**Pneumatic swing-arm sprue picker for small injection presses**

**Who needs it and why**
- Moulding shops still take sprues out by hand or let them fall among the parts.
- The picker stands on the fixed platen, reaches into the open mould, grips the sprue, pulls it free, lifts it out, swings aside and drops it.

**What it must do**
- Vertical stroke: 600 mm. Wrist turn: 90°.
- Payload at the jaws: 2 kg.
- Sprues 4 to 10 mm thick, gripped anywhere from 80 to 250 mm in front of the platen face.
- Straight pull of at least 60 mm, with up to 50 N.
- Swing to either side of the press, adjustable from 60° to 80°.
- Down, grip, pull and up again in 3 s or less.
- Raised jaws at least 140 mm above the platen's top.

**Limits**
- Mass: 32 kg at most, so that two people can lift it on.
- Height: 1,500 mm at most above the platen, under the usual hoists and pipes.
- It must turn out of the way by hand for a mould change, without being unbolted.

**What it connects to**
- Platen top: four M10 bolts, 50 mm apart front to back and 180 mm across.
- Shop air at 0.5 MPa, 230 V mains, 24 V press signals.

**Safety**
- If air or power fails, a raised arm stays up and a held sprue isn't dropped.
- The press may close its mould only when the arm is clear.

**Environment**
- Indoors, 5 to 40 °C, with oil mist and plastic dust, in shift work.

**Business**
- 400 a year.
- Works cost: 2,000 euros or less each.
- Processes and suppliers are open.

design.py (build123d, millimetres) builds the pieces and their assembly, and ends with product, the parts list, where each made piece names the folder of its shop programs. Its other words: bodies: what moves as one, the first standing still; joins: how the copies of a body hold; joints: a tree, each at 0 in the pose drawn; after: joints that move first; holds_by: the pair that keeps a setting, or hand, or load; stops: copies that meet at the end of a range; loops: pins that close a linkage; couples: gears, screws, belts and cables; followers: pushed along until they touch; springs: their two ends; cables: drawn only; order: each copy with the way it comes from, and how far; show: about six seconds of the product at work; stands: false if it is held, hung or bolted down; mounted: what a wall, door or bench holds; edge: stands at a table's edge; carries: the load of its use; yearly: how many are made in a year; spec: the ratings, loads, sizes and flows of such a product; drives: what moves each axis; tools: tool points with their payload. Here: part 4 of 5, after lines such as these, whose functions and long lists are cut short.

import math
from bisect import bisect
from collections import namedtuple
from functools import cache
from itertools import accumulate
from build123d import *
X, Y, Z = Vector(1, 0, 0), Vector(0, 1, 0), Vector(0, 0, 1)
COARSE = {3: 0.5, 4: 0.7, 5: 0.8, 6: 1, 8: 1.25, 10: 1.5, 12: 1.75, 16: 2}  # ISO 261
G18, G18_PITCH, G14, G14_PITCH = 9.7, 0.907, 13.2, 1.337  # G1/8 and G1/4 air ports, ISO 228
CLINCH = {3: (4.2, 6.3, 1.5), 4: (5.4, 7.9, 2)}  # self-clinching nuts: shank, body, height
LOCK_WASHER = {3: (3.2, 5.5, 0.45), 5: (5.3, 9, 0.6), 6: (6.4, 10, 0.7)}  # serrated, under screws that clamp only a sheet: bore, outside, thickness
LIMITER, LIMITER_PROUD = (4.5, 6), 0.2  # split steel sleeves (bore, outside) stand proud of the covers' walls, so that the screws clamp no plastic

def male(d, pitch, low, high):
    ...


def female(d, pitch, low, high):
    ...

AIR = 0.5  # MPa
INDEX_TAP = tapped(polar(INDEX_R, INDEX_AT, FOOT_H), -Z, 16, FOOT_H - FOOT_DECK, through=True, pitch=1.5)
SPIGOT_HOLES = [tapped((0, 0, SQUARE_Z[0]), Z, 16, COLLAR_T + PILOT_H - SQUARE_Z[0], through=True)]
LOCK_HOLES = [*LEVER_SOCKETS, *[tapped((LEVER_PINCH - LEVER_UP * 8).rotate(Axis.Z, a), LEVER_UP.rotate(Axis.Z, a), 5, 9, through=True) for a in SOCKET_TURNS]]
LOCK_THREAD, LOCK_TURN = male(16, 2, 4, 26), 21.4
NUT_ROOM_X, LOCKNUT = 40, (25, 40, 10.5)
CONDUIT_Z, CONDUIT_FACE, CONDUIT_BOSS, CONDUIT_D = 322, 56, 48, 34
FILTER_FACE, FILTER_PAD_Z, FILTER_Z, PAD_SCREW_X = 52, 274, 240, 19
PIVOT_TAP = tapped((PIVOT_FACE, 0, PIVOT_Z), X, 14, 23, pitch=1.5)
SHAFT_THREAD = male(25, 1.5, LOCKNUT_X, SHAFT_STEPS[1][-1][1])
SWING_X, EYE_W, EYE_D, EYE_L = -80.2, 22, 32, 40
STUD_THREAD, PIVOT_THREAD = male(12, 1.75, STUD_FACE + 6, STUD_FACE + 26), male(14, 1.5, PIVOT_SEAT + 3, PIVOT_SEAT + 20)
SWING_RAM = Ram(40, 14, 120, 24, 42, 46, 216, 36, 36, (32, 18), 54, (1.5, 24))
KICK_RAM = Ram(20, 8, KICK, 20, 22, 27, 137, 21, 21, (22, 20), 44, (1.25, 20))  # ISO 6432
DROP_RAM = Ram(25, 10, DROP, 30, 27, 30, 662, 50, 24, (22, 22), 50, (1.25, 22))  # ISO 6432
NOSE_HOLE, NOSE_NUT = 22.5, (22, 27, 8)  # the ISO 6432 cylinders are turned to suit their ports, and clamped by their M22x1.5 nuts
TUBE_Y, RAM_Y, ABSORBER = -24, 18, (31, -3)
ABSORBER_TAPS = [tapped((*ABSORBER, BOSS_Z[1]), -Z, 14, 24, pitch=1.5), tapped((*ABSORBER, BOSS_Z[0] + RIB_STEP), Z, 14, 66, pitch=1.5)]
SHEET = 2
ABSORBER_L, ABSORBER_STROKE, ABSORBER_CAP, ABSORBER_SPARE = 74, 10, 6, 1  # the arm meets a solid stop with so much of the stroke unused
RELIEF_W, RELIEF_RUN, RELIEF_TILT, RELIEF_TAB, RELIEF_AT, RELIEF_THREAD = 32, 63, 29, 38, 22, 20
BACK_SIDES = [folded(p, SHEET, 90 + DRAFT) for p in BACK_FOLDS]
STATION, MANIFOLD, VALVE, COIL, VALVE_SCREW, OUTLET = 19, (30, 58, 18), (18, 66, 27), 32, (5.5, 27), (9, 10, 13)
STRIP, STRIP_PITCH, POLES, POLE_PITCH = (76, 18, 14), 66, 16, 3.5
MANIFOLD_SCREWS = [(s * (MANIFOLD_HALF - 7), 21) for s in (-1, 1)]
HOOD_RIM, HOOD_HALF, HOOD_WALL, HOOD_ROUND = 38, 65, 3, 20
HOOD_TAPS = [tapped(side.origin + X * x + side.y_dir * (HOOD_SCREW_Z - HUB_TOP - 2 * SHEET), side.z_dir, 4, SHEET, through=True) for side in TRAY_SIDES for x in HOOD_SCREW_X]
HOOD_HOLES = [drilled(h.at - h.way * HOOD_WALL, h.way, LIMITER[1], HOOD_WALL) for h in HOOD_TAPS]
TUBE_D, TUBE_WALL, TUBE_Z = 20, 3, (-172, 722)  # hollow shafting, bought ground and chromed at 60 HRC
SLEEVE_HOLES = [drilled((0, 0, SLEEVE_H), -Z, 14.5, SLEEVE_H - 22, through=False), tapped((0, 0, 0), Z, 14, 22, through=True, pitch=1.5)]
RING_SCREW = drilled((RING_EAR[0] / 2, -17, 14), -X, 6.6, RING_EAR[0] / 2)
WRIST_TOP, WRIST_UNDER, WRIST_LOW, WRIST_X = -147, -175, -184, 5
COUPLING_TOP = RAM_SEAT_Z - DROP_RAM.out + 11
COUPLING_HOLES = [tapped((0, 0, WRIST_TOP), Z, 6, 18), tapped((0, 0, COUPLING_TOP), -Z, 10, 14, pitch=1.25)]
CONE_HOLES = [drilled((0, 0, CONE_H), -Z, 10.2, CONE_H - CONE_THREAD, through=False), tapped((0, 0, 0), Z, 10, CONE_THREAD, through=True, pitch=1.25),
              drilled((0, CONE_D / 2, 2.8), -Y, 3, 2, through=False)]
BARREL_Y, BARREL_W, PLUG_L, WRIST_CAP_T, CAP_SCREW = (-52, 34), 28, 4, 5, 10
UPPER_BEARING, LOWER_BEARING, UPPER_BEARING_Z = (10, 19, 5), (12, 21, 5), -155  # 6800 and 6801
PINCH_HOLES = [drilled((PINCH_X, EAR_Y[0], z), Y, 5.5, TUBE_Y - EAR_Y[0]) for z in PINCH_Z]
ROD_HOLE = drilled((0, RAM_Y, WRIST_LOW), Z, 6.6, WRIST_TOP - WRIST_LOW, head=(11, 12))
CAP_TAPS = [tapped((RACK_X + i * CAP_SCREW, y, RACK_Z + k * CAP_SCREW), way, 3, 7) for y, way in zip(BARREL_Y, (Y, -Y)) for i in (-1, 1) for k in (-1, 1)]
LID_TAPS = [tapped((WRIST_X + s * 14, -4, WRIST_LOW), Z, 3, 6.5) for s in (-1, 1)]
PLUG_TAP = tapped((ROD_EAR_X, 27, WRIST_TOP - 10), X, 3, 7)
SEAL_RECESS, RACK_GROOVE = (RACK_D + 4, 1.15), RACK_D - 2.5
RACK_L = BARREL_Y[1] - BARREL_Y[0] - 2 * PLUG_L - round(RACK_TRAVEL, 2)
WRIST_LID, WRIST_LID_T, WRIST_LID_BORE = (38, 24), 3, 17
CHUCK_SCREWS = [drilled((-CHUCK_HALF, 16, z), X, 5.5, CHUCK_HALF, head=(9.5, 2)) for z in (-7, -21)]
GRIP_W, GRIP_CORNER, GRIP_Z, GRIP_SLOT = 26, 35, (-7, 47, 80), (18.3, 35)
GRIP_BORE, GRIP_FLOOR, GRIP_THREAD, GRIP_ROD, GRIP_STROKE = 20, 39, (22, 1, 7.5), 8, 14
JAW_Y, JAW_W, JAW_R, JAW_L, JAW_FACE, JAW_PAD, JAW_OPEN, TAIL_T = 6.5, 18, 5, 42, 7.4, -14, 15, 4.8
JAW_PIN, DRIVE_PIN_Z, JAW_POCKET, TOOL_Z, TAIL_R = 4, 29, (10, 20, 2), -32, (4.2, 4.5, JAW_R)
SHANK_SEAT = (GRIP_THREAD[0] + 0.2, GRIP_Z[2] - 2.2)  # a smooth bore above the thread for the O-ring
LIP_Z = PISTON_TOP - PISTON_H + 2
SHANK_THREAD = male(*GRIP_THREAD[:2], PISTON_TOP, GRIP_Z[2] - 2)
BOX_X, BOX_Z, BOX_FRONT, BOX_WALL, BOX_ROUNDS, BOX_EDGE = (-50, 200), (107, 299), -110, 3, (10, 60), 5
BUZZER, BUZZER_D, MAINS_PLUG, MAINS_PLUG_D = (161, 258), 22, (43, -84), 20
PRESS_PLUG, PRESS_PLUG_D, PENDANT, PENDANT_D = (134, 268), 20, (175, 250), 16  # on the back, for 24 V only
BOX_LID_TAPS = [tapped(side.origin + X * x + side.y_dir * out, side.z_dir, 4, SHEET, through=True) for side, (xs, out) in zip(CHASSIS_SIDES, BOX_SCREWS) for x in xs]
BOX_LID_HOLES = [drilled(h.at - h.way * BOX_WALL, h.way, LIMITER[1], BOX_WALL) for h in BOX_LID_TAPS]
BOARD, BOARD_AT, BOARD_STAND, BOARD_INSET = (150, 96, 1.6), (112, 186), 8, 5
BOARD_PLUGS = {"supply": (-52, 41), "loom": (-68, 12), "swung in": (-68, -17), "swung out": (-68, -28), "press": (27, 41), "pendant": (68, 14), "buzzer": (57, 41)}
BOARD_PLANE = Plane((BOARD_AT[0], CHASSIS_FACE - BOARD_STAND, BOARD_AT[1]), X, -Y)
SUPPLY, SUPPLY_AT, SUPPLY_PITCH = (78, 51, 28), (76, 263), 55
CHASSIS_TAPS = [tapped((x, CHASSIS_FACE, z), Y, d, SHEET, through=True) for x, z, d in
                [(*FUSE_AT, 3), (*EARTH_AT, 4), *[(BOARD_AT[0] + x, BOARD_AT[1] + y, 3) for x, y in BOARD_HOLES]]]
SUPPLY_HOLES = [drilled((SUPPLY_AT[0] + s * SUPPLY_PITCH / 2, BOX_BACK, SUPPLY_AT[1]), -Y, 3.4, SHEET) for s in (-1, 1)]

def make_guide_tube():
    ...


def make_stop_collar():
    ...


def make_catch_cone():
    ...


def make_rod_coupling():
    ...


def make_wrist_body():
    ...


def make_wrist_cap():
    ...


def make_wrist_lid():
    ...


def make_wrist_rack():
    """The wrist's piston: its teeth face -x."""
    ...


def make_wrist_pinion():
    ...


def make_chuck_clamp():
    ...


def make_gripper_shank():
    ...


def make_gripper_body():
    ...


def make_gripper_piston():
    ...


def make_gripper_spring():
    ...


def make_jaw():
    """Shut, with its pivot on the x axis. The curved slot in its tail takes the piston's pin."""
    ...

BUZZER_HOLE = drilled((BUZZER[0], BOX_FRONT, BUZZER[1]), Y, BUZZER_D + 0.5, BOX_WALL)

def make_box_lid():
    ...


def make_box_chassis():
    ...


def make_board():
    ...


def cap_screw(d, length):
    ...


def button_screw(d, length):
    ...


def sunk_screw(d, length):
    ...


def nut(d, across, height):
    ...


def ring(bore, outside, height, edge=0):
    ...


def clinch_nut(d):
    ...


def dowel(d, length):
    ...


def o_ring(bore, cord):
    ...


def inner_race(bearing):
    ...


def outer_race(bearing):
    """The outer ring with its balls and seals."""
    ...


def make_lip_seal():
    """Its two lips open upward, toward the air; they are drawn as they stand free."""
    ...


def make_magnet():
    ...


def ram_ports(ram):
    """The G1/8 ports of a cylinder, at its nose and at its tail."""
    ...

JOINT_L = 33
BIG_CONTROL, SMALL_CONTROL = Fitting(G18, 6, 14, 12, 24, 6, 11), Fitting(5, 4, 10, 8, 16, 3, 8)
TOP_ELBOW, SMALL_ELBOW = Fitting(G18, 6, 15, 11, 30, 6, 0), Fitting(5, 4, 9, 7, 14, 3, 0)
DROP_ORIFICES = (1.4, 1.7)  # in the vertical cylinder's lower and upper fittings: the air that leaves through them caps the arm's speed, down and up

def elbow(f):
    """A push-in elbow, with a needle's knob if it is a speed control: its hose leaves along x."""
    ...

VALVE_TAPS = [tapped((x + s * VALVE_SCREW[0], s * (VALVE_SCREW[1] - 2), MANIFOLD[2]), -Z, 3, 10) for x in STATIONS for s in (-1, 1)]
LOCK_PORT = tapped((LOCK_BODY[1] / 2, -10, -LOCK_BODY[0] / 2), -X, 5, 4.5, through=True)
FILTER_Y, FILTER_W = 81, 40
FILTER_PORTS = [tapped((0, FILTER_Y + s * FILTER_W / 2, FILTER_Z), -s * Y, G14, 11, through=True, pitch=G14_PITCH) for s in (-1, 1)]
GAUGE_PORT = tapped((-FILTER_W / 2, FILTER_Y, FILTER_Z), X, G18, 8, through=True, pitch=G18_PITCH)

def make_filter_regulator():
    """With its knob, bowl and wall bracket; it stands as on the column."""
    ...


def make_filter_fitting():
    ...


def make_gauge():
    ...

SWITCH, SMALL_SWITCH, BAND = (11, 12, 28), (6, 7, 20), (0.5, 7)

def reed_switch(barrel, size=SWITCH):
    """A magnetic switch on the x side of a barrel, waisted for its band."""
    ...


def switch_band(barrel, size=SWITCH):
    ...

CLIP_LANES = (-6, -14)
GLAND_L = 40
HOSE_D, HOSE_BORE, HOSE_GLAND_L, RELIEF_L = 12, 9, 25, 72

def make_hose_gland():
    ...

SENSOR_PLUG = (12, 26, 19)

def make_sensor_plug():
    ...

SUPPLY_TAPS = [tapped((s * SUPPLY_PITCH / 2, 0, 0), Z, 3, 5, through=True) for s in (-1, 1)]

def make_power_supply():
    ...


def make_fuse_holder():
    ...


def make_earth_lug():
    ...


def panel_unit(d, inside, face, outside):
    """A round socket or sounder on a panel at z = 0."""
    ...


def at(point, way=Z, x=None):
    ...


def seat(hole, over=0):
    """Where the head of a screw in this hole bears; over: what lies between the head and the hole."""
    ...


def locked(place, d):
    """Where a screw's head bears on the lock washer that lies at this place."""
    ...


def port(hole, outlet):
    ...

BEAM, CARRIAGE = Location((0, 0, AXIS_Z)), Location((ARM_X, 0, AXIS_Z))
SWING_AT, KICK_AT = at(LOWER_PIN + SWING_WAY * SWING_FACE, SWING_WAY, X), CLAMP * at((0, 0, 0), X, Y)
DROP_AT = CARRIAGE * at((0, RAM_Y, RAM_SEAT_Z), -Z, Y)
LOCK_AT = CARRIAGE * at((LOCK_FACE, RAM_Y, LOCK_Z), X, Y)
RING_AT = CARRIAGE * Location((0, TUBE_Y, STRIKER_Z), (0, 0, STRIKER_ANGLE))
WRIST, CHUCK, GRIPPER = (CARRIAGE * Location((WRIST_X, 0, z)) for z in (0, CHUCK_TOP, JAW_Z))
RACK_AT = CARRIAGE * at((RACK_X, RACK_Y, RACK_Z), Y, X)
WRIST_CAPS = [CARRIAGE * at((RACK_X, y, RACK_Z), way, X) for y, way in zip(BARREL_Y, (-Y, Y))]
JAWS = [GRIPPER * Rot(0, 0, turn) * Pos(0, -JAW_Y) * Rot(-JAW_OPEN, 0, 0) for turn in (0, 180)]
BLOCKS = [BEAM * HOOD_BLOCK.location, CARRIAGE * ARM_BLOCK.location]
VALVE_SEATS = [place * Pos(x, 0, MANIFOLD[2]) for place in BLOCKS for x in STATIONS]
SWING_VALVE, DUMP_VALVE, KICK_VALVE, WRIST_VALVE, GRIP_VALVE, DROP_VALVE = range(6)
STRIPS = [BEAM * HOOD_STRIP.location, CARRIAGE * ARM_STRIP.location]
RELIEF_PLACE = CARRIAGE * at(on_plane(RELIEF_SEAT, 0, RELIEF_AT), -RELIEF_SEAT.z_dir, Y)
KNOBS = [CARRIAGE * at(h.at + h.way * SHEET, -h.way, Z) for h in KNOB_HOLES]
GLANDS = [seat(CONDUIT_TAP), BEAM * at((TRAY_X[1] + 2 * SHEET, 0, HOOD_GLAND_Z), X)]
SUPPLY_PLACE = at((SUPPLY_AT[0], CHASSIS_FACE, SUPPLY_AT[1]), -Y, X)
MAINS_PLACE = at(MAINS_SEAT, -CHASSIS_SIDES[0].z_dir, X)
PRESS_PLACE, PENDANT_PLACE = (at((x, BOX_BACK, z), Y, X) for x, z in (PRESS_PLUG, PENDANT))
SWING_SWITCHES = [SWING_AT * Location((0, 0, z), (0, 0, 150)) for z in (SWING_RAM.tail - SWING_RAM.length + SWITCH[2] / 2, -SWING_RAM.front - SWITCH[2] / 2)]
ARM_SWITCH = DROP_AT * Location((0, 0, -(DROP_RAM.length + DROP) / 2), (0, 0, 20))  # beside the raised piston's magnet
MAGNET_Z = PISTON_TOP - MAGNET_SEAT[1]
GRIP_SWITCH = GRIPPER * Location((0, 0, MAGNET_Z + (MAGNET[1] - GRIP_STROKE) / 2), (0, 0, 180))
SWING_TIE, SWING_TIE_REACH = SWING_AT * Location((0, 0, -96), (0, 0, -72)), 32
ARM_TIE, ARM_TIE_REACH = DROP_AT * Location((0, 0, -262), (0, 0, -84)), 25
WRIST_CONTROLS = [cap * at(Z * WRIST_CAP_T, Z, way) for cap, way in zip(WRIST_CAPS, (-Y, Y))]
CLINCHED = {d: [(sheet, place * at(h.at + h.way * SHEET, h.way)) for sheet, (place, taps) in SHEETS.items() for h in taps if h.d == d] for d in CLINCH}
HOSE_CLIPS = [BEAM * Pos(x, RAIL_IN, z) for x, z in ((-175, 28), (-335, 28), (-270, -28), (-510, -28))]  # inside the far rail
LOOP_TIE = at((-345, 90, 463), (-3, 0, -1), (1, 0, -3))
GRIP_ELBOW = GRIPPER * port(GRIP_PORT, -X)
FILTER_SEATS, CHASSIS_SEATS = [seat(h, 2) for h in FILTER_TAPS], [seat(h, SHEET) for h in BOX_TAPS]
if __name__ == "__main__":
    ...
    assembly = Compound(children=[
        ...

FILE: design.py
        *[BEAM * seat(h) * ring(*LIMITER, HOOD_WALL + LIMITER_PROUD) for h in HOOD_TAPS],  # Hood sleeve
        *[BEAM * seat(h, LIMITER_PROUD) * button_screw(4, 8) for h in HOOD_HOLES],  # Hood screw
        CARRIAGE * Pos(0, TUBE_Y, TUBE_Z[0]) * make_guide_tube(),  # Guide tube-1
        CARRIAGE * Pos(0, TUBE_Y, TUBE_Z[1]) * make_hose_gland(),  # Hose gland-1
        RING_AT * make_stop_collar(),  # Stop collar-1
        RING_AT * seat(RING_SCREW) * cap_screw(6, 16),  # Stop collar screw-1
        CARRIAGE * Pos(0, RAM_Y) * make_rod_coupling(),  # Rod coupling-1
        CARRIAGE * Pos(0, RAM_Y, COUPLING_TOP) * make_catch_cone(),  # Catch cone-1
        CARRIAGE * make_wrist_body(),  # Wrist body-1
        CARRIAGE * seat(ROD_HOLE) * cap_screw(6, 40),  # Coupling screw-1
        *[CARRIAGE * seat(h) * cap_screw(5, 25) for h in PINCH_HOLES],  # Pinch screw
        WRIST * Pos(0, 0, UPPER_BEARING_Z) * outer_race(UPPER_BEARING),  # Upper wrist bearing outer-1
        WRIST * Pos(0, 0, UPPER_BEARING_Z) * inner_race(UPPER_BEARING),  # Upper wrist bearing inner-1
        WRIST * Pos(0, 0, WRIST_LOW) * outer_race(LOWER_BEARING),  # Lower wrist bearing outer-1
        WRIST * Pos(0, 0, WRIST_LOW) * inner_race(LOWER_BEARING),  # Lower wrist bearing inner-1
        WRIST * make_wrist_pinion(),  # Wrist pinion-1
        RACK_AT * make_wrist_rack(),  # Wrist rack-1
        *[RACK_AT * Pos(0, 0, z) * o_ring(RACK_GROOVE, 1.5) for z in (3, RACK_L - 3)],  # Rack seal
        *[place * make_wrist_cap() for place in WRIST_CAPS],  # Wrist cap
        *[place * Pos(0, 0, -SEAL_RECESS[1] / 2) * o_ring(SEAL_RECESS[0] - 3, 1.5) for place in WRIST_CAPS],  # Cap seal
        *[CARRIAGE * seat(h, WRIST_CAP_T) * cap_screw(3, 10) for h in CAP_TAPS],  # Wrist cap screw
        *[place * elbow(SMALL_CONTROL) for place in WRIST_CONTROLS],  # Wrist speed control
        WRIST * Pos(0, 0, WRIST_LOW) * make_wrist_lid(),  # Wrist lid-1
        *[CARRIAGE * seat(h, WRIST_LID_T) * sunk_screw(3, 8) for h in LID_TAPS],  # Wrist lid screw
        CARRIAGE * port(PLUG_TAP, -Z) * make_sensor_plug(),  # Sensor plug-1
        CARRIAGE * seat(PLUG_TAP, SENSOR_PLUG[0]) * button_screw(3, 16),  # Sensor plug screw-1
        CHUCK * make_chuck_clamp(),  # Chuck clamp-1
        *[CHUCK * seat(h) * cap_screw(5, 25) for h in CHUCK_SCREWS],  # Chuck screw
        GRIPPER * make_gripper_shank(),  # Gripper shank-1
        GRIPPER * Pos(0, 0, GRIP_Z[2] - 1) * o_ring(19.5, 1.5),  # Shank seal-1
        GRIP_ELBOW * elbow(SMALL_ELBOW),  # Gripper elbow-1
        GRIPPER * make_gripper_body(),  # Gripper body-1
        GRIPPER * make_gripper_piston(),  # Gripper piston-1
        GRIPPER * Pos(0, 0, LIP_Z) * make_lip_seal(),  # Piston seal-1
        GRIPPER * Pos(0, 0, MAGNET_Z) * make_magnet(),  # Piston magnet-1
        GRIPPER * Pos(0, 0, GRIP_FLOOR) * make_gripper_spring(),  # Gripper spring-1
        GRIPPER * at((-GRIP_W / 2, 0, DRIVE_PIN_Z), X) * dowel(JAW_PIN, GRIP_W),  # Drive pin-1
        *[place * make_jaw() for place in JAWS],  # Jaw
        *[GRIPPER * at((-GRIP_W / 2, s * JAW_Y, 0), X) * dowel(JAW_PIN, GRIP_W) for s in (-1, 1)],  # Jaw pin
        GRIP_SWITCH * reed_switch(GRIP_W, SMALL_SWITCH),  # Sprue switch-1
        GRIP_SWITCH * switch_band(GRIP_W, SMALL_SWITCH),  # Sprue switch band-1
        Location() * make_filter_regulator(),  # Filter regulator-1
        *[seat(h) * make_filter_fitting() for h in FILTER_PORTS],  # Filter fitting
        seat(GAUGE_PORT) * make_gauge(),  # Gauge-1
        *[place * ring(*LOCK_WASHER[5]) for place in FILTER_SEATS],  # Filter lock washer
        *[locked(place, 5) * cap_screw(5, 10) for place in FILTER_SEATS],  # Filter screw
        Location() * make_box_chassis(),  # Box chassis-1
        *[place * ring(*LOCK_WASHER[6]) for place in CHASSIS_SEATS],  # Chassis lock washer
        *[locked(place, 6) * cap_screw(6, 12) for place in CHASSIS_SEATS],  # Chassis screw
        SUPPLY_PLACE * make_power_supply(),  # Power supply-1
        *[seat(h) * ring(*LOCK_WASHER[3]) for h in SUPPLY_HOLES],  # Supply lock washer
        *[locked(seat(h), 3) * button_screw(3, 6) for h in SUPPLY_HOLES],  # Supply screw
        port(CHASSIS_TAPS[0], X) * make_fuse_holder(),  # Fuse holder-1
        seat(CHASSIS_TAPS[0], 3) * button_screw(3, 8),  # Fuse holder screw-1
        port(CHASSIS_TAPS[1], X) * make_earth_lug(),  # Earth lug-1
        seat(CHASSIS_TAPS[1], 0.8) * ring(4.3, 8, 0.5),  # Earth washer-1
        seat(CHASSIS_TAPS[1], 1.3) * button_screw(4, 6),  # Earth screw-1
        *[seat(h, -SHEET) * ring(3, CLINCH[3][0], SHEET + BOARD_STAND) for h in CHASSIS_TAPS[2:]],  # Standoff
        *[place * clinch_nut(3) for _, place in CLINCHED[3]],  # Small clinch nut
        *[place * clinch_nut(4) for _, place in CLINCHED[4]],  # Clinch nut
        BOARD_PLANE.location * make_board(),  # Control board-1
        *[seat(h, BOARD_STAND + BOARD[2]) * button_screw(3, 6) for h in CHASSIS_TAPS[2:]],  # Board screw
        MAINS_PLACE * panel_unit(MAINS_PLUG_D, 10, 24, 30),  # Mains socket-1
        PRESS_PLACE * panel_unit(PRESS_PLUG_D, 10, 24, 10),  # Press socket-1
        *[place * at(-Z * SHEET, -Z) * nut(PRESS_PLUG_D, 24, 4) for place in (MAINS_PLACE, PRESS_PLACE)],  # Socket nut
        PENDANT_PLACE * panel_unit(PENDANT_D, 10, 20, 8),  # Pendant socket-1
        PENDANT_PLACE * at(-Z * SHEET, -Z) * nut(PENDANT_D, 19, 4),  # Pendant socket nut-1
        Location() * make_box_lid(),  # Box lid-1
        seat(BUZZER_HOLE) * panel_unit(BUZZER_D, 20, 25, 3),  # Buzzer-1
        at(BUZZER_HOLE.at + Y * BOX_WALL, Y) * nut(BUZZER_D, 26, 4),  # Buzzer nut-1
        *[seat(h) * ring(*LIMITER, BOX_WALL + LIMITER_PROUD) for h in BOX_LID_TAPS],  # Box sleeve
        *[seat(h, LIMITER_PROUD) * button_screw(4, 8) for h in BOX_LID_HOLES],  # Box screw
    ])


# ================================================================ Product
def each(name, *numbers):
    """Copies by name: each("Rail", 2) is both, each("Rail screw", 7, 12) the seventh to the twelfth."""
    first, last = numbers if len(numbers) == 2 else (1, numbers[0])
    return [f"{name}-{k}" for k in range(first, last + 1)]


def one(*names):
    return [f"{name}-1" for name in names]


def made(name, material, finish, **more):
    return {name: {"folder": name.lower().replace(" ", "_"), "material": material, "finish": finish, **more}}


def bought(names, what, finish=None, material=None, grams=None, threads=None, **more):
    words = {"bought": what, "finish": finish, "material": material, "grams": grams, "threads": threads, **more}
    return {name: {k: v for k, v in words.items() if v} for name in names.split(", ")}


def threads_of(holes):
    return [{"male": False, "d": h.d, "pitch": h.pitch, "from": list(h.at), "to": list(h.at + h.way * h.depth)} for h in holes if h.kind == "tap"]


def rod_thread(ram):
    return [male(ram.rod, ram.thread[0], ram.out - ram.thread[1], ram.out)]


def nose_thread(ram):
    return [male(ram.nose[0], 1.5, 0, ram.nose[1])]


def elbow_thread(f):
    return [male(f.thread, COARSE.get(f.thread, G18_PITCH), -f.screwed, 0)]


def spot(place, x=0, y=0, z=0):
    return (place * Pos(x, y, z)).position


def toward(place, way):
    return spot(place, *way) - place.position


def put(copies, way=None, travel=30, **more):
    step = {"put": [copies] if isinstance(copies, str) else copies, **more}
    return step if way is None else {**step, "from": list(way), "travel": travel}


def group(name, *steps):
    return {"group": name, "steps": list(steps)}


def nuts_in(sheet):
    """The clinch nuts of a sheet piece, each with the side that it is pressed in from."""
    return {f"{name}-{k}": toward(place, Z) for name, d in (("Clinch nut", 4), ("Small clinch nut", 3)) for k, (owner, place) in enumerate(CLINCHED[d], 1) if owner == sheet}


def clinched(sheet):
    return [put(sheet), *[put(name, way, 8) for name, way in nuts_in(sheet).items()]]


def sleeved(name, sides):
    """A cover, with two sleeves pressed in from each of the sides that it is screwed to."""
    return [put(SLEEVED[name]), *[put(each(name, 2 * k + 1, 2 * k + 2), -side.z_dir, 8) for k, side in enumerate(sides)]]


def thrust(bore, rod_d=0):
    return round(AIR * math.pi * (bore ** 2 - rod_d ** 2) / 4)


CAST, BILLET, STEEL, TOUGH = "aluminium A356", "aluminium 6061-T6", "steel C45", "alloy steel 42CrMo4"
SHAFTING, FREE, THIN = "hardened shaft steel", "free-cutting steel 11SMnPb30", "steel DC01"
WHITE, GREY, GLOSS, BRIGHT, BLACK, ZINC = "#eeeef0 paint", "#c9ccd0 paint", "#f2f2f4 plastic", "aluminium", "black plastic", "zinc steel"
SWING_UNIT, KICK_UNIT = "air cylinder, bore 40, stroke 120, cushioned, tail pivot", "air cylinder ISO 6432, bore 20, stroke 75, cushioned"
DROP_UNIT, LOCK_UNIT = "air cylinder ISO 6432, bore 25, stroke 600, cushioned", "pin cylinder, bore 10, stroke 4, spring extended"
ABSORBER_UNIT, INDEX_UNIT = "shock absorber M14x1.5, stroke 10, spring return", "indexing plunger M16x1.5, hardened pin 8, spring extended, with rest position"
NEAR, FAR = (-side.z_dir for side in BACK_SIDES)
SWITCHES = [("Swing switch", 1, "Swing cylinder-1"), ("Swing switch", 2, "Swing cylinder-1"), ("Arm switch", 1, "Vertical cylinder-1"), ("Sprue switch", 1, "Gripper body-1")]
RELIEF_WAY = toward(RELIEF_PLACE, Z)
SLEEVED = {"Cover sleeve": "Carriage cover-1", "Hood sleeve": "Hood-1", "Box sleeve": "Box lid-1"}


def leaves(body, place, point=(0, 0, 0), way=Z):
    return [(body, spot(place, *point), toward(place, Vector(way).normalized()))]


def enters(body, place, point=(0, 0, 0), way=Z):
    return leaves(body, place, point, -Vector(way))


def via(body, *points):
    return [(body, Vector(p), None) for p in points]


def smooth(*runs):
    """Stops (body, point, direction); one without a direction takes that of the arc through its neighbours."""
    stops = [stop for run in runs for stop in run]
    arc = lambda a, b, c: ((b - a) / (b - a).length ** 2 + (c - b) / (c - b).length ** 2).normalized()
    return [(body, p, way or arc(stops[k - 1][1], p, stops[k + 1][1])) for k, (body, p, way) in enumerate(stops)]


def within(stops, across, out):
    """A line that lies in a conduit or hose, off its middle."""
    return [(body, p + Y * across + way.cross(Y).normalized() * out, way) for body, p, way in stops]


def back(stops):
    return [(body, p, -way) for body, p, way in stops[::-1]]


def cable(d, finish, *runs):
    return {"d": d, "finish": finish, "through": [[body, list(p), list(way)] for body, p, way in smooth(*runs)]}


def mouth(fitting):
    return (fitting.reach, 0, fitting.height), X


def outlet(k, side):
    """Valve k's outlet toward its coil (1) or away from it (-1)."""
    return *VALVES[k], (0, side * (OUTLET[0] + OUTLET[2]), VALVE[2] + OUTLET[1]), side * Y


def coil(k):
    return *VALVES[k], (0, VALVE[1] / 2 + COIL - 12, VALVE[2] - 1), (0, 1, 1) if k > KICK_VALVE else Z


def inlet(k, end):
    return BLOCK_BODIES[k], BLOCKS[k], (MANIFOLD_SCREWS[end][0], 0, MANIFOLD[2] + 16)


def pole(k, x, row):
    return BLOCK_BODIES[k], STRIPS[k], (x, row * 4.5, STRIP[2])


def knob(k, side):
    return "carriage", KNOBS[k], (side * 20, 0, -8), side * X


def clipped(k, lane):
    return leaves("beam", HOSE_CLIPS[k], (0, CLIP_LANES[lane], 0), -X)


def board_plug(name, way=Z):
    return "column", BOARD_PLANE.location, (*BOARD_PLUGS[name], BOARD[2] + 7), way


def supply_pole(k, way=(-1, 0, 0.3)):
    return "column", SUPPLY_PLACE, (6 - SUPPLY[0] / 2, 8 * k, 19), way


def mains_pole(x, y):
    return "column", MAINS_PLACE, (x, y, -10), -Z


BLOCK_BODIES = ["beam", "carriage"]
VALVES = [(BLOCK_BODIES[k > KICK_VALVE], place) for k, place in enumerate(VALVE_SEATS)]
SWING_PORTS = [SWING_AT * port(h, way) for h, way in zip(ram_ports(SWING_RAM), (-Z, Z))]
KICK_PORTS = [KICK_AT * port(h, Z) for h in ram_ports(KICK_RAM)]
FUSE, EARTH, PLUG_AT = port(CHASSIS_TAPS[0], X), port(CHASSIS_TAPS[1], X), CARRIAGE * port(PLUG_TAP, -Z)
CONDUIT = leaves("column", GLANDS[0], (0, 0, GLAND_L - 12)) + [("column", Vector(196, 0, 457), Z)] + enters("beam", GLANDS[1], (0, 0, GLAND_L - 14))
IN_CONDUIT = leaves("column", GLANDS[0], (0, 0, -18)) + CONDUIT + enters("beam", GLANDS[1], (0, 0, -10))
TUBE = CARRIAGE * Pos(0, TUBE_Y)
HOSE = leaves("carriage", RELIEF_PLACE, (0, 0, RELIEF_L - 4)) + [("carriage", Vector(-494, 0, 1010), Z), ("arm", Vector(-308, -21, 1322), Vector(4, -0.4, -4).normalized())]
HOSE += enters("arm", TUBE, (0, 0, TUBE_Z[1] + HOSE_GLAND_L - 4))
IN_HOSE = leaves("carriage", RELIEF_PLACE, (0, 0, -12)) + HOSE + enters("arm", TUBE, (0, 0, WRIST_UNDER))
LANE = 1.6  # four 3 mm lines lie in a square, 7.5 across, in the hose's bore
TUBING, LEAD, LIVE, NEUTRAL, GROUND = "black plastic", "black rubber", "#6b3f1d plastic", "#2456a8 plastic", "#7fae2a plastic"
CABLES = [
    cable(CONDUIT_D, TUBING, CONDUIT),
    cable(HOSE_D, TUBING, HOSE),
    # Air: filter to the dump valve, which feeds the hood's manifold, and on to the carriage along the far rail, with a rolling loop for kick and reach
    cable(8, TUBING, leaves("column", at((0, FILTER_Y - 28, FILTER_Z), -Y)), via("column", (-1, 34, 242), (-8, 10, 266), (-6, 5, 296), (13, 5, 315)), within(IN_CONDUIT, 5, -5),
          enters(*outlet(DUMP_VALVE, -1))),
    cable(8, TUBING, leaves(*inlet(0, 0)), via("beam", (-46, -36, 630), (-86, -30, 620), (-107, -3, 590), (-109, 45, 572), (-117, 72, 555), (-143, 92, 545)), clipped(0, 0), clipped(1, 0),
          via("beam", (-432, 82, 540)), via("carriage", (-496, 28, 543), (-446, -30, 541), (-390, -34, 536), (-368, -45, 570), (-365, -42, 600)), enters(*inlet(1, 1))),
    # Swing cylinder
    cable(6, TUBING, leaves(*outlet(SWING_VALVE, -1)), via("beam", (24, -16, 614), (47, -8, 603)), back(within(IN_CONDUIT, -6, -4)),
          via("column", (10, -8, 312), (-8, -10, 270), (-19, -22, 228), (-42, -37, 218), (-65, -54, 221)), leaves("swing barrel", SWING_TIE, (SWING_TIE_REACH, 0, 2)),
          enters("swing barrel", SWING_PORTS[0], *mouth(BIG_CONTROL))),
    cable(6, TUBING, leaves(*outlet(SWING_VALVE, 1)), via("beam", (-65, -9, 628), (-64, 11, 643), (-47, 20, 650), (0, 0, 646), (28, -5, 611)), back(within(IN_CONDUIT, -6, 4)),
          via("column", (6, -12, 322), (-14, -18, 280), (-22, -20, 234), (-40, -40, 224), (-64, -59, 211)), enters("swing barrel", SWING_PORTS[1], *mouth(BIG_CONTROL))),
    # Kick cylinder: the bights between the rails pay out as its clamp is slid to full reach
    cable(6, TUBING, leaves(*outlet(KICK_VALVE, 1)), via("beam", (-76, 27, 615), (-96, 47, 586), (-104, 57, 548), (-129, 69, 497), (-200, 83, 486)), clipped(2, 1),
          leaves("beam", LOOP_TIE, (0, 0, 2)), via("beam", (-420, 88, 449), (-464, 88, 473)), clipped(3, 1), via("kick clamp", (-547, 67, 489), (-508, 30, 492), (-441, 52, 487), (-415, 26, 488), (-440, -2, 489)), enters("kick clamp", KICK_PORTS[0], *mouth(BIG_CONTROL))),
    cable(6, TUBING, leaves(*outlet(KICK_VALVE, -1)), via("beam", (21, 29, 613), (18, 49, 597), (3, 56, 592), (-51, 49, 596), (-89, 58, 555), (-118, 66, 492), (-200, 93, 486)), clipped(2, 0),
          leaves("beam", LOOP_TIE, (6, 0, 2)), via("beam", (-432, 96, 441), (-468, 97, 473)), clipped(3, 0), via("beam", (-576, 97, 486)),
          via("kick clamp", (-610, 82, 488), (-574, 37, 485), (-547, 42, 483), (-512, 21, 488), (-545, -11, 491)), enters("kick clamp", KICK_PORTS[1], *mouth(BIG_CONTROL))),
    # Vertical cylinder, through two of the panel's speed controls, and its drop lock
    cable(6, TUBING, leaves(*outlet(DROP_VALVE, -1)), via("carriage", (-370, -38, 578), (-380, -53, 601)), enters(*knob(0, -1))),
    cable(6, TUBING, leaves(*knob(0, 1)), via("carriage", (-367, -31, 709), (-332, 19, 721), (-308, 23, 743)), enters("carriage", ARM_TIE, (ARM_TIE_REACH, 0, 2)),
          via("carriage", (-302, 20, 950)), enters("carriage", DROP_AT * port(ram_ports(DROP_RAM)[1], Z), *mouth(TOP_ELBOW))),
    cable(6, TUBING, leaves(*outlet(DROP_VALVE, 1)), via("carriage", (-360, -4, 677), (-353, -19, 702)), enters(*knob(1, 1))),
    cable(6, TUBING, leaves(*knob(1, -1)), via("carriage", (-346, -42, 590), (-348, -6, 562), (-338, 15, 538)), enters("carriage", DROP_AT * port(ram_ports(DROP_RAM)[0], X), (0, 0, 15))),
    cable(3, TUBING, leaves(*inlet(1, 0)), via("carriage", (-355, 42, 605), (-348, 40, 550), (-344, 38, 502), (-314, 36, 462)), enters("carriage", LOCK_AT * port(LOCK_PORT, Y), *mouth(SMALL_ELBOW))),
    # Wrist and gripper, through the hose and the guide tube
    cable(3, TUBING, leaves(*outlet(WRIST_VALVE, 1)), via("carriage", (-356, 17, 686)), within(IN_HOSE, -LANE, -LANE), via("arm", (-282, -46, 321), (-268, -57, 322)),
          enters("arm", WRIST_CONTROLS[0], *mouth(SMALL_CONTROL))),
    cable(3, TUBING, leaves(*outlet(WRIST_VALVE, -1)), via("carriage", (-367, 25, 583), (-390, 24, 592), (-385, 19, 630), (-369, 12, 688)), within(IN_HOSE, LANE, -LANE),
          via("arm", (-294, -20, 322), (-308, 10, 323), (-294, 41, 322), (-273, 48, 321)), enters("arm", WRIST_CONTROLS[1], *mouth(SMALL_CONTROL))),
    cable(3, TUBING, leaves(*outlet(GRIP_VALVE, 1)), via("carriage", (-356, 4, 682), (-338, -20, 696), (-320, -44, 693)), enters(*knob(2, 1))),
    cable(3, TUBING, leaves(*knob(2, -1)), via("carriage", (-332, -46, 608), (-370, -22, 618), (-370, -6, 680)), within(IN_HOSE, -LANE, LANE),
          via("arm", (-290, -40, 316), (-321, -56, 310)), via("gripper", (-321, -19, 280)), enters("gripper", GRIP_ELBOW, *mouth(SMALL_ELBOW))),
    # Looms, valve leads and switch leads
    cable(8, LEAD, leaves(*board_plug("loom", (-1, 0, 1))), via("column", (15, -82, 202), (-4, -62, 206), (-5, -37, 210), (-2, -8, 233), (-13, 1, 300), (10, 3, 324)), within(IN_CONDUIT, 4, 6),
          enters(*pole(0, 4, 0), (0, -2, 1))),
    cable(6, LEAD, leaves(*pole(0, -18, 1)), via("beam", (14, -34, 606), (-20, -44, 604), (-76, -38, 590), (-111, -4, 576), (-116, 44, 568), (-122, 69, 551), (-146, 86, 542)),
          clipped(0, 1), clipped(1, 1), via("beam", (-427, 76, 542)), via("carriage", (-488, 27, 542), (-443, -21, 541), (-390, -23, 539), (-357, -26, 560), (-374, -27, 615), (-384, -16, 669), (-347, -18, 710)), enters(*pole(1, 16, -1))),
    cable(3, LEAD, leaves(*pole(0, -12, 1)), via("beam", (14, -9, 628), (-20, -16, 638), (-58, -20, 632)), enters(*coil(SWING_VALVE))),
    cable(3, LEAD, leaves(*pole(0, 12, 1)), via("beam", (14, 9, 630), (-50, 2, 634)), enters(*coil(DUMP_VALVE))),
    cable(3, LEAD, leaves(*pole(0, 23, 1)), via("beam", (12, 26, 630), (-56, 13, 634)), enters(*coil(KICK_VALVE))),
    cable(3, LEAD, leaves(*pole(1, -20, -1)), via("carriage", (-344, 22, 702), (-354, 24, 688)), enters(*coil(WRIST_VALVE))),
    cable(3, LEAD, leaves(*pole(1, -7, -1)), via("carriage", (-344, 7, 702), (-354, 6, 688)), enters(*coil(GRIP_VALVE))),
    cable(3, LEAD, leaves(*pole(1, 7, -1)), via("carriage", (-344, -8, 702), (-354, -12, 688)), enters(*coil(DROP_VALVE))),

    cable(3, LEAD, leaves(*board_plug("swung in")), via("column", (26, -92, 186), (2, -70, 198), (-2, -36, 200), (4, -8, 196), (-8, 12, 204), (-22, 0, 213), (-28, -18, 217), (-40, -30, 218), (-54, -26, 222), (-67, -8, 228), (-94, -8, 223)),
          enters("swing barrel", SWING_SWITCHES[0], (SWING_RAM.barrel / 2 + 6, 0, SWITCH[2] / 2))),
    cable(3, LEAD, leaves(*board_plug("swung out")), via("column", (22, -94, 182), (-4, -72, 199), (-7, -36, 203), (0, -6, 204), (-10, 18, 214), (-27, 4, 224), (-30, -16, 225), (-42, -28, 225), (-59, -23, 237), (-84, -17, 250)),
          enters("swing barrel", SWING_SWITCHES[1], (SWING_RAM.barrel / 2 + 6, 0, -SWITCH[2] / 2), -Z)),
    cable(3, LEAD, leaves(*pole(1, -16, 1)), via("carriage", (-337, 30, 721), (-322, 44, 734), (-301, 25, 747), (-299, 17, 785), (-292, 36, 947)),
          enters("carriage", ARM_SWITCH, (DROP_RAM.cap / 2 + 6, 0, SWITCH[2] / 2))),
    cable(3, LEAD, leaves(*pole(1, 0, 1)), via("carriage", (-340, 0, 704), (-364, 2, 698)), within(IN_HOSE, LANE, LANE), via("arm", (-291, -14, 325), (-304, 14, 329)),
          enters("arm", PLUG_AT, (SENSOR_PLUG[2] / 2, -10, 5), X)),
    cable(3, LEAD, leaves("arm", PLUG_AT, (-SENSOR_PLUG[2] / 2, -10, 5), -X), via("arm", (-306, 45, 379), (-321, 43, 382), (-328, -10, 390), (-304, -50, 372), (-303, -50, 330)),
          via("gripper", (-329, -28, 276), (-319, -4, 297)), enters("gripper", GRIP_SWITCH, (GRIP_W / 2 + 3, 0, SMALL_SWITCH[2] / 2))),
    # Control box
    cable(2.5, LIVE, leaves(*mains_pole(-4, 3)), via("column", (16, -85, 144), (-24, -72, 186)), enters("column", FUSE, (0, -38, 10), -Y)),
    cable(2.5, LIVE, leaves("column", FUSE, (0, -5, 12), Y), via("column", (-8, -76, 274)), enters(*supply_pole(2))),
    cable(2.5, NEUTRAL, leaves(*mains_pole(-4, -3)), via("column", (11, -94, 165), (6, -99, 240), (20, -86, 268)), enters(*supply_pole(1))),
    cable(2.5, GROUND, leaves(*mains_pole(3, 4)), via("column", (19, -70, 141)), enters("column", EARTH, (0, -17, 2.5), -Y)),
    cable(2.5, GROUND, leaves("column", EARTH, (0, -12, 5)), via("column", (-8, -84, 180), (-12, -86, 232), (14, -84, 260)), enters(*supply_pole(0))),
    cable(2.5, "#b02020 plastic", leaves(*supply_pole(-1)), via("column", (27, -88, 244), (46, -92, 227)), enters("column", BOARD_PLANE.location * Pos(-2.5, 0), board_plug("supply")[2])),
    cable(2.5, TUBING, leaves(*supply_pole(-2)), via("column", (33, -92, 238), (48, -97, 229)), enters("column", BOARD_PLANE.location * Pos(2.5, 0), board_plug("supply")[2])),
    cable(2.5, GROUND, leaves(*supply_pole(-2, (0, -0.3, 1))), via("column", (43, -94, 244), (43, -102, 255), (43, -94, 266)), enters(*supply_pole(0, (0, 0.3, 1)))),
    cable(6, LEAD, leaves("column", PRESS_PLACE, (0, 0, -10), -Z), via("column", (135, -88, 261), (136, -94, 250), (138, -90, 234)), enters(*board_plug("press"))),
    cable(4, LEAD, leaves("column", PENDANT_PLACE, (0, 0, -10), -Z), via("column", (178, -92, 224)), enters(*board_plug("pendant"))),
    cable(3, LEAD, leaves("column", seat(BUZZER_HOLE), (0, 0, -20), -Z), via("column", (152, -76, 253), (142, -79, 242), (147, -91, 230), (162, -91, 227)), enters(*board_plug("buzzer"))),
]
product = {
    "name": "Pneumatic swing-arm sprue picker, 600 mm",
    "yearly": 400,
    "pieces": {
        **made("Foot", CAST, WHITE, threads=threads_of([INDEX_TAP])),
        **made("Collar", "mild steel S235", "nickel"),
        **made("Spigot", STEEL, "blackened steel", threads=threads_of(SPIGOT_HOLES)),
        **made("Lock screw", STEEL, "blackened steel", threads=[LOCK_THREAD, *threads_of(LOCK_HOLES)]),
        **made("Lock lever", TOUGH, ZINC),
        **made("Column", CAST, WHITE, threads=threads_of([PIVOT_TAP])),
        **made("Bearing retainer", "mild steel S235", ZINC),
        **made("Swing shaft", STEEL, "steel", threads=[SHAFT_THREAD]),
        **made("Shaft spacer", FREE, "steel"),
        **made("Swing bracket", BILLET, WHITE),
        **made("Swing link", "mild steel S235", "nickel"),
        **made("Link stud", TOUGH, "blackened steel"),
        **made("Pivot pin", TOUGH, "blackened steel", threads=[PIVOT_THREAD]),
        **made("Guide shaft", SHAFTING, "chrome"),
        **made("Kick stop", BILLET, BRIGHT),
        **made("Rail", "aluminium 6063-T6", "#e4e7ec anodised aluminium"),
        **made("End cap", BILLET, WHITE),
        **made("Kick clamp", BILLET, BRIGHT),
        **made("Carriage", CAST, WHITE, threads=threads_of(ABSORBER_TAPS)),
        **made("Cylinder flange", "mild steel S235", ZINC),
        **made("Stop sleeve", STEEL, "nickel", threads=threads_of(SLEEVE_HOLES)),
        **made("Kick spacer", BILLET, BRIGHT),
        **made("Arm spacer", BILLET, BRIGHT),
        **made("Bushing keeper", THIN, ZINC),
        **made("Pointer", THIN, "#c8202a paint"),
        **made("Carriage plate", THIN, ZINC),
        **made("Carriage cover", "ABS", GLOSS),
        **made("Valve plate", THIN, ZINC),
        **made("Hood", "ABS", GLOSS),
        **made("Guide tube", SHAFTING, "chrome"),
        **made("Stop collar", TOUGH, "nickel"),
        **made("Rod coupling", STEEL, ZINC, threads=threads_of(COUPLING_HOLES)),
        **made("Catch cone", TOUGH, "blackened steel", threads=threads_of(CONE_HOLES)),
        **made("Wrist body", BILLET, BRIGHT),
        **made("Wrist pinion", STEEL, "steel"),
        **made("Wrist rack", STEEL, "steel"),
        **made("Wrist cap", BILLET, BRIGHT),
        **made("Wrist lid", "aluminium 5052-H32", BRIGHT),
        **made("Chuck clamp", BILLET, BRIGHT),
        **made("Gripper shank", BILLET, "black anodised aluminium", threads=[SHANK_THREAD]),
        **made("Gripper body", BILLET, "black anodised aluminium", threads=[female(*GRIP_THREAD[:2], GRIP_Z[2] - GRIP_THREAD[2], SHANK_SEAT[1])]),
        **made("Gripper piston", "brass C360", "brass"),
        **made("Gripper spring", "spring steel", "steel"),
        **made("Jaw", TOUGH, "blackened steel"),
        **made("Box chassis", THIN, ZINC),
        **made("Box lid", "ABS V0", GLOSS),
        **made("Control board", "FR4", "green plastic"),
        **bought("Stop pin, Link pin", "ISO2338 8x20"), **bought("Drive pin, Jaw pin", "hardened dowel pin ISO 8734 4x26", "steel", "steel"),
        **bought("Collar screw, Link screw", "ISO4762 M8x25"),
        **bought("Clamp screw", "ISO4762 M6x35"), **bought("Coupling screw", "ISO4762 M6x40"), **bought("Stop collar screw", "ISO4762 M6x16", "blackened steel"),
        **bought("Carriage plate screw, Chassis screw", "ISO4762 M6x12"), **bought("Stop screw", "ISO4762 M6x25"),
        **bought("Rail screw, Flange screw", "ISO4762 M5x20"), **bought("Pinch screw, Chuck screw", "ISO4762 M5x25", "blackened steel"),
        **bought("Pointer screw, Valve plate screw, Filter screw", "ISO4762 M5x10", "blackened steel"),
        **bought("Keeper screw", "ISO4762 M4x8", "blackened steel"), **bought("Manifold screw", "ISO4762 M4x22"),
        **bought("Valve screw", "ISO4762 M3x35"), **bought("Wrist cap screw", "ISO4762 M3x10", "blackened steel"),
        **bought("Guide screw", "ISO10642 M8x20"), **bought("Retainer screw", "ISO10642 M4x12"), **bought("Wrist lid screw", "ISO10642 M3x8"),
        **bought("Eye screw", "ISO7380 M8x12", "blackened steel"), **bought("Bushing screw", "ISO7380 M5x10"), **bought("Cover screw, Hood screw, Box screw", "ISO7380 M4x8"),
        **bought("Lock cylinder screw", "ISO7380 M4x20"), **bought("Earth screw", "ISO7380 M4x6"), **bought("Stay screw", "ISO7380 M4x10"), **bought("Sensor plug screw", "ISO7380 M3x16"),
        **bought("Supply screw, Board screw", "ISO7380 M3x6"), **bought("Strip screw, Fuse holder screw", "ISO7380 M3x8"),
        **bought("Clinch nut", "CLINCH M4"), **bought("Small clinch nut", "CLINCH M3"), **bought("Standoff", "STANDOFF M3x10"),
        **bought("Lever screw", "ISO4026 M5x8"), **bought("Nose nut", "cylinder nose nut M22x1.5, 27 across flats", ZINC, "steel", threads=[female(NOSE_NUT[0], 1.5, 0, NOSE_NUT[2])]),
        **bought("Stud nut", "ISO4032 M12"), **bought("Stud washer", "ISO7089 M12", "blackened steel"), **bought("Rod eye nut, Absorber nut", "ISO4035 M14x1.5"),
        **bought("Kick rod nut", "ISO4035 M8"), **bought("Index nut", "ISO4035 M16x1.5"), **bought("Panel nut", "ISO4035 M10x1"),
        **bought("Bushing washer", "large washer DIN 9021 M5", ZINC, "steel"), **bought("Eye washer", "large washer DIN 9021 M8", ZINC, "steel"),
        **bought("Carriage plate lock washer, Chassis lock washer", "serrated lock washer S6, 6.4 x 10 x 0.7", "blackened steel", "spring steel"),
        **bought("Valve plate lock washer, Filter lock washer", "serrated lock washer S5, 5.3 x 9 x 0.6", "blackened steel", "spring steel"),
        **bought("Supply lock washer", "serrated lock washer S3, 3.2 x 5.5 x 0.45", "blackened steel", "spring steel"),
        **bought("Cover sleeve", "compression limiter for M4, split sleeve 6 x 2.7", ZINC, "steel"),
        **bought("Hood sleeve, Box sleeve", "compression limiter for M4, split sleeve 6 x 3.2", ZINC, "steel"),
        **bought("Edge guard", "clip-on edge guard for 2 mm sheet, 25 long", BLACK, "PVC"),
        **bought("Index plunger", INDEX_UNIT, "blackened steel", "steel", 40, [male(16, 1.5, -26, 0)]), **bought("Index pin", INDEX_UNIT, BLACK, "steel", 30),
        **bought("Kick bumper", "urethane bumper 15 x 8 on an M5 steel stud", "#c9a23a plastic", "TPU", 4, [male(5, COARSE[5], -10, 0)]),
        **bought("Rack seal", "ORING 13.5x1.5", material="rubber NBR"), **bought("Cap seal", "ORING 17x1.5", material="rubber NBR"),
        **bought("Shank seal", "ORING 19.5x1.5", material="rubber NBR"), **bought("Piston seal", "pneumatic piston lip seal 20x14x2.55", "black rubber", "rubber NBR"),
        **bought("Rear bearing outer, Rear bearing inner", "BEARING 6205"),
        **bought("Front bearing outer", "ball bearing 6206-2RS", "steel", "steel", 140), **bought("Front bearing inner", "ball bearing 6206-2RS", "steel", "steel", 60),
        **bought("Upper wrist bearing outer, Upper wrist bearing inner", "BEARING 6800"), **bought("Lower wrist bearing outer, Lower wrist bearing inner", "BEARING 6801"),
        **bought("Kick bushing", "linear ball bushing LM16UU", "steel", "steel", 69), **bought("Arm bushing", "linear ball bushing LM20UU", "steel", "steel", 87),
        **bought("Key", "parallel key DIN 6885 A 8x7x32", "steel", "steel"),
        **bought("Locknut", "self-locking shaft nut GUK M25x1.5, with nylon ring", ZINC, "steel", threads=[female(LOCKNUT[0], 1.5, 0, LOCKNUT[2])]),
        **bought("Head plug", "blanking plug 55 mm", GLOSS, "LDPE"),
        **bought("Swing cylinder", SWING_UNIT, "stainless steel", "aluminium", 720, threads_of(ram_ports(SWING_RAM))),
        **bought("Swing rod", SWING_UNIT, "chrome", "steel", 330, rod_thread(SWING_RAM)),
        **bought("Kick cylinder", KICK_UNIT, "stainless steel", "aluminium", 130, nose_thread(KICK_RAM) + threads_of(ram_ports(KICK_RAM))),
        **bought("Kick rod", KICK_UNIT, "chrome", "steel", 75, rod_thread(KICK_RAM)),
        **bought("Vertical cylinder", DROP_UNIT, BRIGHT, "aluminium", 520, nose_thread(DROP_RAM) + threads_of(ram_ports(DROP_RAM))),
        **bought("Vertical rod", DROP_UNIT, "chrome", "steel", 440, rod_thread(DROP_RAM)),
        **bought("Swing magnet", SWING_UNIT, "#444444 plastic", "ferrite", 7), **bought("Vertical magnet", DROP_UNIT, "#444444 plastic", "ferrite", 4),
        **bought("Lock cylinder", LOCK_UNIT, "#3c3a3c paint", "aluminium", 32, threads_of([LOCK_PORT])), **bought("Lock pin", LOCK_UNIT, "steel", "steel", 5),
        **bought("Absorber", ABSORBER_UNIT, "nickel", "steel", 60, [male(14, 1.5, -ABSORBER_L, 0)]), **bought("Absorber plunger", ABSORBER_UNIT, "#e6dccb plastic", "steel", 8),
        **bought("Rod eye", "rod eye M14x1.5 with 16 mm bronze bush", ZINC, "steel", 150, [female(14, 1.5, -EYE_L, 22 - EYE_L)]),
        **bought("Floating joint", "floating joint M8", ZINC, "steel", 55, [male(8, 1.25, -11, 0), female(8, 1.25, JOINT_L - 13, JOINT_L)]),
        **bought("Swing speed control, Kick speed control", "elbow speed control G1/8, 6 mm tube", "nickel", "brass", 18, elbow_thread(BIG_CONTROL)),
        **bought("Wrist speed control", "elbow speed control M5, 3 mm tube", "nickel", "brass", 8, elbow_thread(SMALL_CONTROL)),
        **bought("Upper fitting", f"push-in elbow G1/8, long, 6 mm tube, with fixed {DROP_ORIFICES[1]} mm orifice", "#dcdad6 plastic", "brass", 20, elbow_thread(TOP_ELBOW)),
        **bought("Lower fitting", f"push-in fitting G1/8, 6 mm tube, with fixed {DROP_ORIFICES[0]} mm orifice", "nickel", "brass", 8, elbow_thread(BIG_CONTROL)),
        **bought("Lock elbow, Gripper elbow", "push-in elbow M5, 3 mm tube", BLACK, "brass", 4, elbow_thread(SMALL_ELBOW)),
        **bought("Panel speed control", "panel-mount speed control, 6 mm tube", "nickel", "brass", 30, [male(10, 1, 0, 9)]),
        **bought("Grip speed control", "panel-mount speed control, 3 mm tube", "nickel", "brass", 28, [male(10, 1, 0, 9)]),
        **bought("Hood manifold", "valve manifold, 1 supply and 2 valve stations, with fitting and silencers", BRIGHT, "aluminium", 210, threads_of(VALVE_TAPS)),
        **bought("Arm manifold", "valve manifold, 3 stations, with fittings and silencers", BRIGHT, "aluminium", 215, threads_of(VALVE_TAPS)),
        **bought("Dump valve", "3/2 soft-start and dump solenoid valve 24 V 2 W for a supply station, normally venting, 8 mm inlet", GREY, "aluminium", 125),
        **bought("Swing valve, Vertical valve", "5/3 double-solenoid valve 24 V 2 W, centre closed, 6 mm fittings", GREY, "aluminium", 135),
        **bought("Kick valve", "5/3 double-solenoid valve 24 V 2 W, centre venting, 6 mm fittings", GREY, "aluminium", 135),
        **bought("Wrist valve", "5/3 double-solenoid valve 24 V 2 W, centre venting, 3 mm fittings", GREY, "aluminium", 135),
        **bought("Grip valve", "3/2 double-solenoid valve 24 V 2 W, with a check valve in its inlet, 3 mm fitting", GREY, "aluminium", 130),
        **bought("Filter regulator", "filter-regulator G1/4 with bracket", "#55524e paint", "aluminium", 260, threads_of([*FILTER_PORTS, GAUGE_PORT])),
        **bought("Filter fitting", "push-in fitting G1/4, 8 mm tube", "nickel", "brass", 14, [male(G14, G14_PITCH, -9, 0)]),
        **bought("Gauge", "pressure gauge 40 mm, 1 MPa, G1/8", BLACK, "brass", 55, [male(G18, G18_PITCH, -7, 0)]),
        **bought("Swing switch, Arm switch", "reed switch 24 V 50 mA with lamp", BLACK, "PA6", 10), **bought("Sprue switch", "solid-state cylinder sensor 24 V 50 mA, PNP, taught window, hysteresis 0.2 mm", BLACK, "PA6", 4),
        **bought("Swing switch band", "switch band clip for a 42 mm barrel", "stainless steel", "stainless steel 304", flexible=True),
        **bought("Arm switch band", "switch band clip for a 30 mm barrel", "stainless steel", "stainless steel 304", flexible=True),
        **bought("Sprue switch band", "switch band clip for a 26 mm barrel", "blackened steel", "stainless steel 304", flexible=True),
        **bought("Swing hose tie", "cable tie 4.8 x 200", "#e4e0d8 plastic", "PA6"), **bought("Arm hose tie", "cable tie 4.8 x 160", BLACK, "PA6"),
        **bought("Loop tie", "cable tie 4.8 x 120", BLACK, "PA6"),
        **bought("Plate stay", "P-clip DIN 3016, 27 mm, band 15 x 0.6", "stainless steel", "stainless steel 304", flexible=True), **bought("Stay spacer", "spacer 8 x 5 for M4", ZINC, "steel"),
        **bought("Hose clip", "self-adhesive clip for two 8 mm lines", BLACK, "PA6"), **bought("Hose bush", "rubber cable bush for a 24 mm hole", "black rubber", "rubber NBR"),
        **bought("Piston magnet", "MAGNET 12x3"),
        **bought("Conduit gland", "conduit gland M32x1.5 for 34 mm corrugated conduit", BLACK, "PA6", threads=[male(32, 1.5, -12, 0)]),
        **bought("Conduit nut", "gland locknut M32x1.5", BLACK, "PA6", threads=[female(32, 1.5, 0, 7)]),
        **bought("Hose gland", "hose end fitting M16x1.5 for hose 12 x 9", "nickel", "brass", 35, [male(16, 1.5, -9, 0)]),
        **bought("Strain relief", "spiral strain relief gland M20x1.5, clamps 7 to 13 mm", "#a9a9ad plastic", "PA6", threads=[male(RELIEF_THREAD, 1.5, -12, 0)]),
        **bought("Strain relief nut", "gland locknut M20x1.5", "#a9a9ad plastic", "PA6", threads=[female(RELIEF_THREAD, 1.5, 0, 6)]),
        **bought("Terminal strip", "terminal strip, 16 poles, 6 A", "#8a8d90 plastic", "PA6", 30),
        **bought("Sensor plug", "keyed sensor plug, 3 poles, with lamp", "#b8702c plastic", "PA6", 7),
        **bought("Power supply", "power supply 230 V to 24 V 25 W", BRIGHT, "aluminium", 200, threads_of(SUPPLY_TAPS)),
        **bought("Fuse holder", "covered fuse holder with fuse 5x20, 230 V 1 A", BLACK, "PA6", 10),
        **bought("Earth lug", "ring lug M4", "tin", "copper"), **bought("Earth washer", "toothed lock washer DIN 6797 M4", ZINC, "steel"),
        **bought("Mains socket", "keyed round mains inlet M20x1, 2 poles and leading earth, 250 V 10 A", "#2a2428 plastic", "PA6", 35, [male(MAINS_PLUG_D, 1, -10, 0)]),
        **bought("Press socket", "keyed round socket M20x1, 19 poles, 24 V 2 A", "nickel", "brass", 30, [male(PRESS_PLUG_D, 1, -10, 0)]),
        **bought("Socket nut", "socket nut M20x1", "nickel", "brass", threads=[female(PRESS_PLUG_D, 1, 0, 4)]),
        **bought("Pendant socket", "keyed round socket M16x1, 12 poles, 24 V 3 A", "nickel", "brass", 15, [male(PENDANT_D, 1, -10, 0)]),
        **bought("Pendant socket nut", "socket nut M16x1", "nickel", "brass", threads=[female(PENDANT_D, 1, 0, 4)]),
        **bought("Buzzer", "panel buzzer 22 mm, 24 V 0.5 W", BLACK, "PA6", 15, [male(BUZZER_D, 1, -20, 0)]),
        **bought("Buzzer nut", "panel nut M22x1", BLACK, "PA6", threads=[female(BUZZER_D, 1, 0, 4)]),
    },
    "bodies": {
        "foot": one("Foot", "Spigot", "Index plunger", "Index nut"),
        "index pin": one("Index pin"),
        "column": one("Collar", "Stop pin", "Column", "Rear bearing outer", "Front bearing outer", "Bearing retainer", "Head plug", "Pivot pin", "Eye washer", "Eye screw", "Conduit gland",
                      "Filter regulator", "Gauge", "Box chassis", "Power supply", "Fuse holder", "Fuse holder screw", "Earth lug", "Earth washer", "Earth screw", "Control board",
                      "Mains socket", "Press socket", "Pendant socket", "Pendant socket nut", "Box lid", "Buzzer", "Buzzer nut")
        + each("Collar screw", 4) + each("Retainer screw", 4) + each("Filter fitting", 2) + each("Filter screw", 2) + each("Chassis screw", 4) + each("Supply screw", 2) + each("Standoff", 6)
        + each("Board screw", 6) + each("Box screw", 4) + each("Socket nut", 2) + one("Hose bush") + [*nuts_in("Box chassis-1")]
        + each("Filter lock washer", 2) + each("Chassis lock washer", 4) + each("Supply lock washer", 2) + each("Box sleeve", 4),
        "lock lever": one("Lock screw", "Lock lever", "Lever screw"),
        "beam": one("Rear bearing inner", "Front bearing inner", "Shaft spacer", "Swing shaft", "Key", "Locknut", "Swing bracket", "Swing link", "Link pin", "End cap", "Valve plate",
                    "Hood manifold", "Terminal strip", "Conduit nut", "Hood", "Loop tie")
        + ["Conduit gland-2"] + each("Link screw", 2) + each("Guide shaft", 2) + each("Guide screw", 2) + each("Kick stop", 2) + each("Stop screw", 2) + each("Kick bumper", 2) + each("Rail", 2)
        + each("Rail screw", 12) + each("Valve plate screw", 4) + each("Manifold screw", 2) + one("Swing valve", "Dump valve", "Kick valve") + each("Valve screw", 6)
        + each("Strip screw", 2) + each("Hood screw", 4) + each("Hose clip", 4) + each("Valve plate lock washer", 4) + each("Hood sleeve", 4) + [*nuts_in("Valve plate-1")],
        "link stud": one("Link stud", "Stud washer", "Stud nut") + ["Eye washer-2", "Eye screw-2"],
        "swing barrel": one("Swing cylinder", "Swing hose tie") + each("Swing speed control", 2) + each("Swing switch", 2) + each("Swing switch band", 2),
        "swing rod": one("Swing rod", "Swing magnet", "Rod eye", "Rod eye nut"),
        "kick clamp": one("Kick clamp", "Kick cylinder", "Nose nut") + each("Clamp screw", 2) + each("Kick speed control", 2),
        "carriage": one("Carriage", "Kick rod", "Floating joint", "Kick rod nut", "Arm spacer", "Bushing keeper", "Pointer", "Pointer screw", "Lock cylinder",
                        "Lock elbow", "Vertical cylinder", "Lower fitting", "Upper fitting", "Arm switch", "Arm switch band", "Arm hose tie", "Carriage plate", "Strain relief", "Strain relief nut", "Carriage cover", "Arm manifold")
        + ["Terminal strip-2"] + each("Kick bushing", 4) + each("Kick spacer", 2) + each("Arm bushing", 2) + each("Bushing washer", 4) + each("Bushing screw", 4) + each("Keeper screw", 2)
        + each("Absorber", 2) + each("Flange screw", 2) + each("Lock cylinder screw", 2) + each("Carriage plate screw", 2) + each("Panel speed control", 2) + each("Panel nut", 3)
        + each("Cover screw", 4) + each("Manifold screw", 3, 4) + each("Valve screw", 7, 12) + each("Strip screw", 3, 4) + ["Nose nut-2"]
        + each("Carriage plate lock washer", 2) + each("Cover sleeve", 4) + one("Edge guard")
        + one("Cylinder flange", "Stop sleeve", "Absorber nut", "Vertical valve", "Wrist valve", "Grip valve", "Grip speed control", "Plate stay", "Stay spacer", "Stay screw") + [*nuts_in("Carriage plate-1")],
        "down plunger": ["Absorber plunger-1"],
        "up plunger": ["Absorber plunger-2"],
        "lock pin": one("Lock pin"),
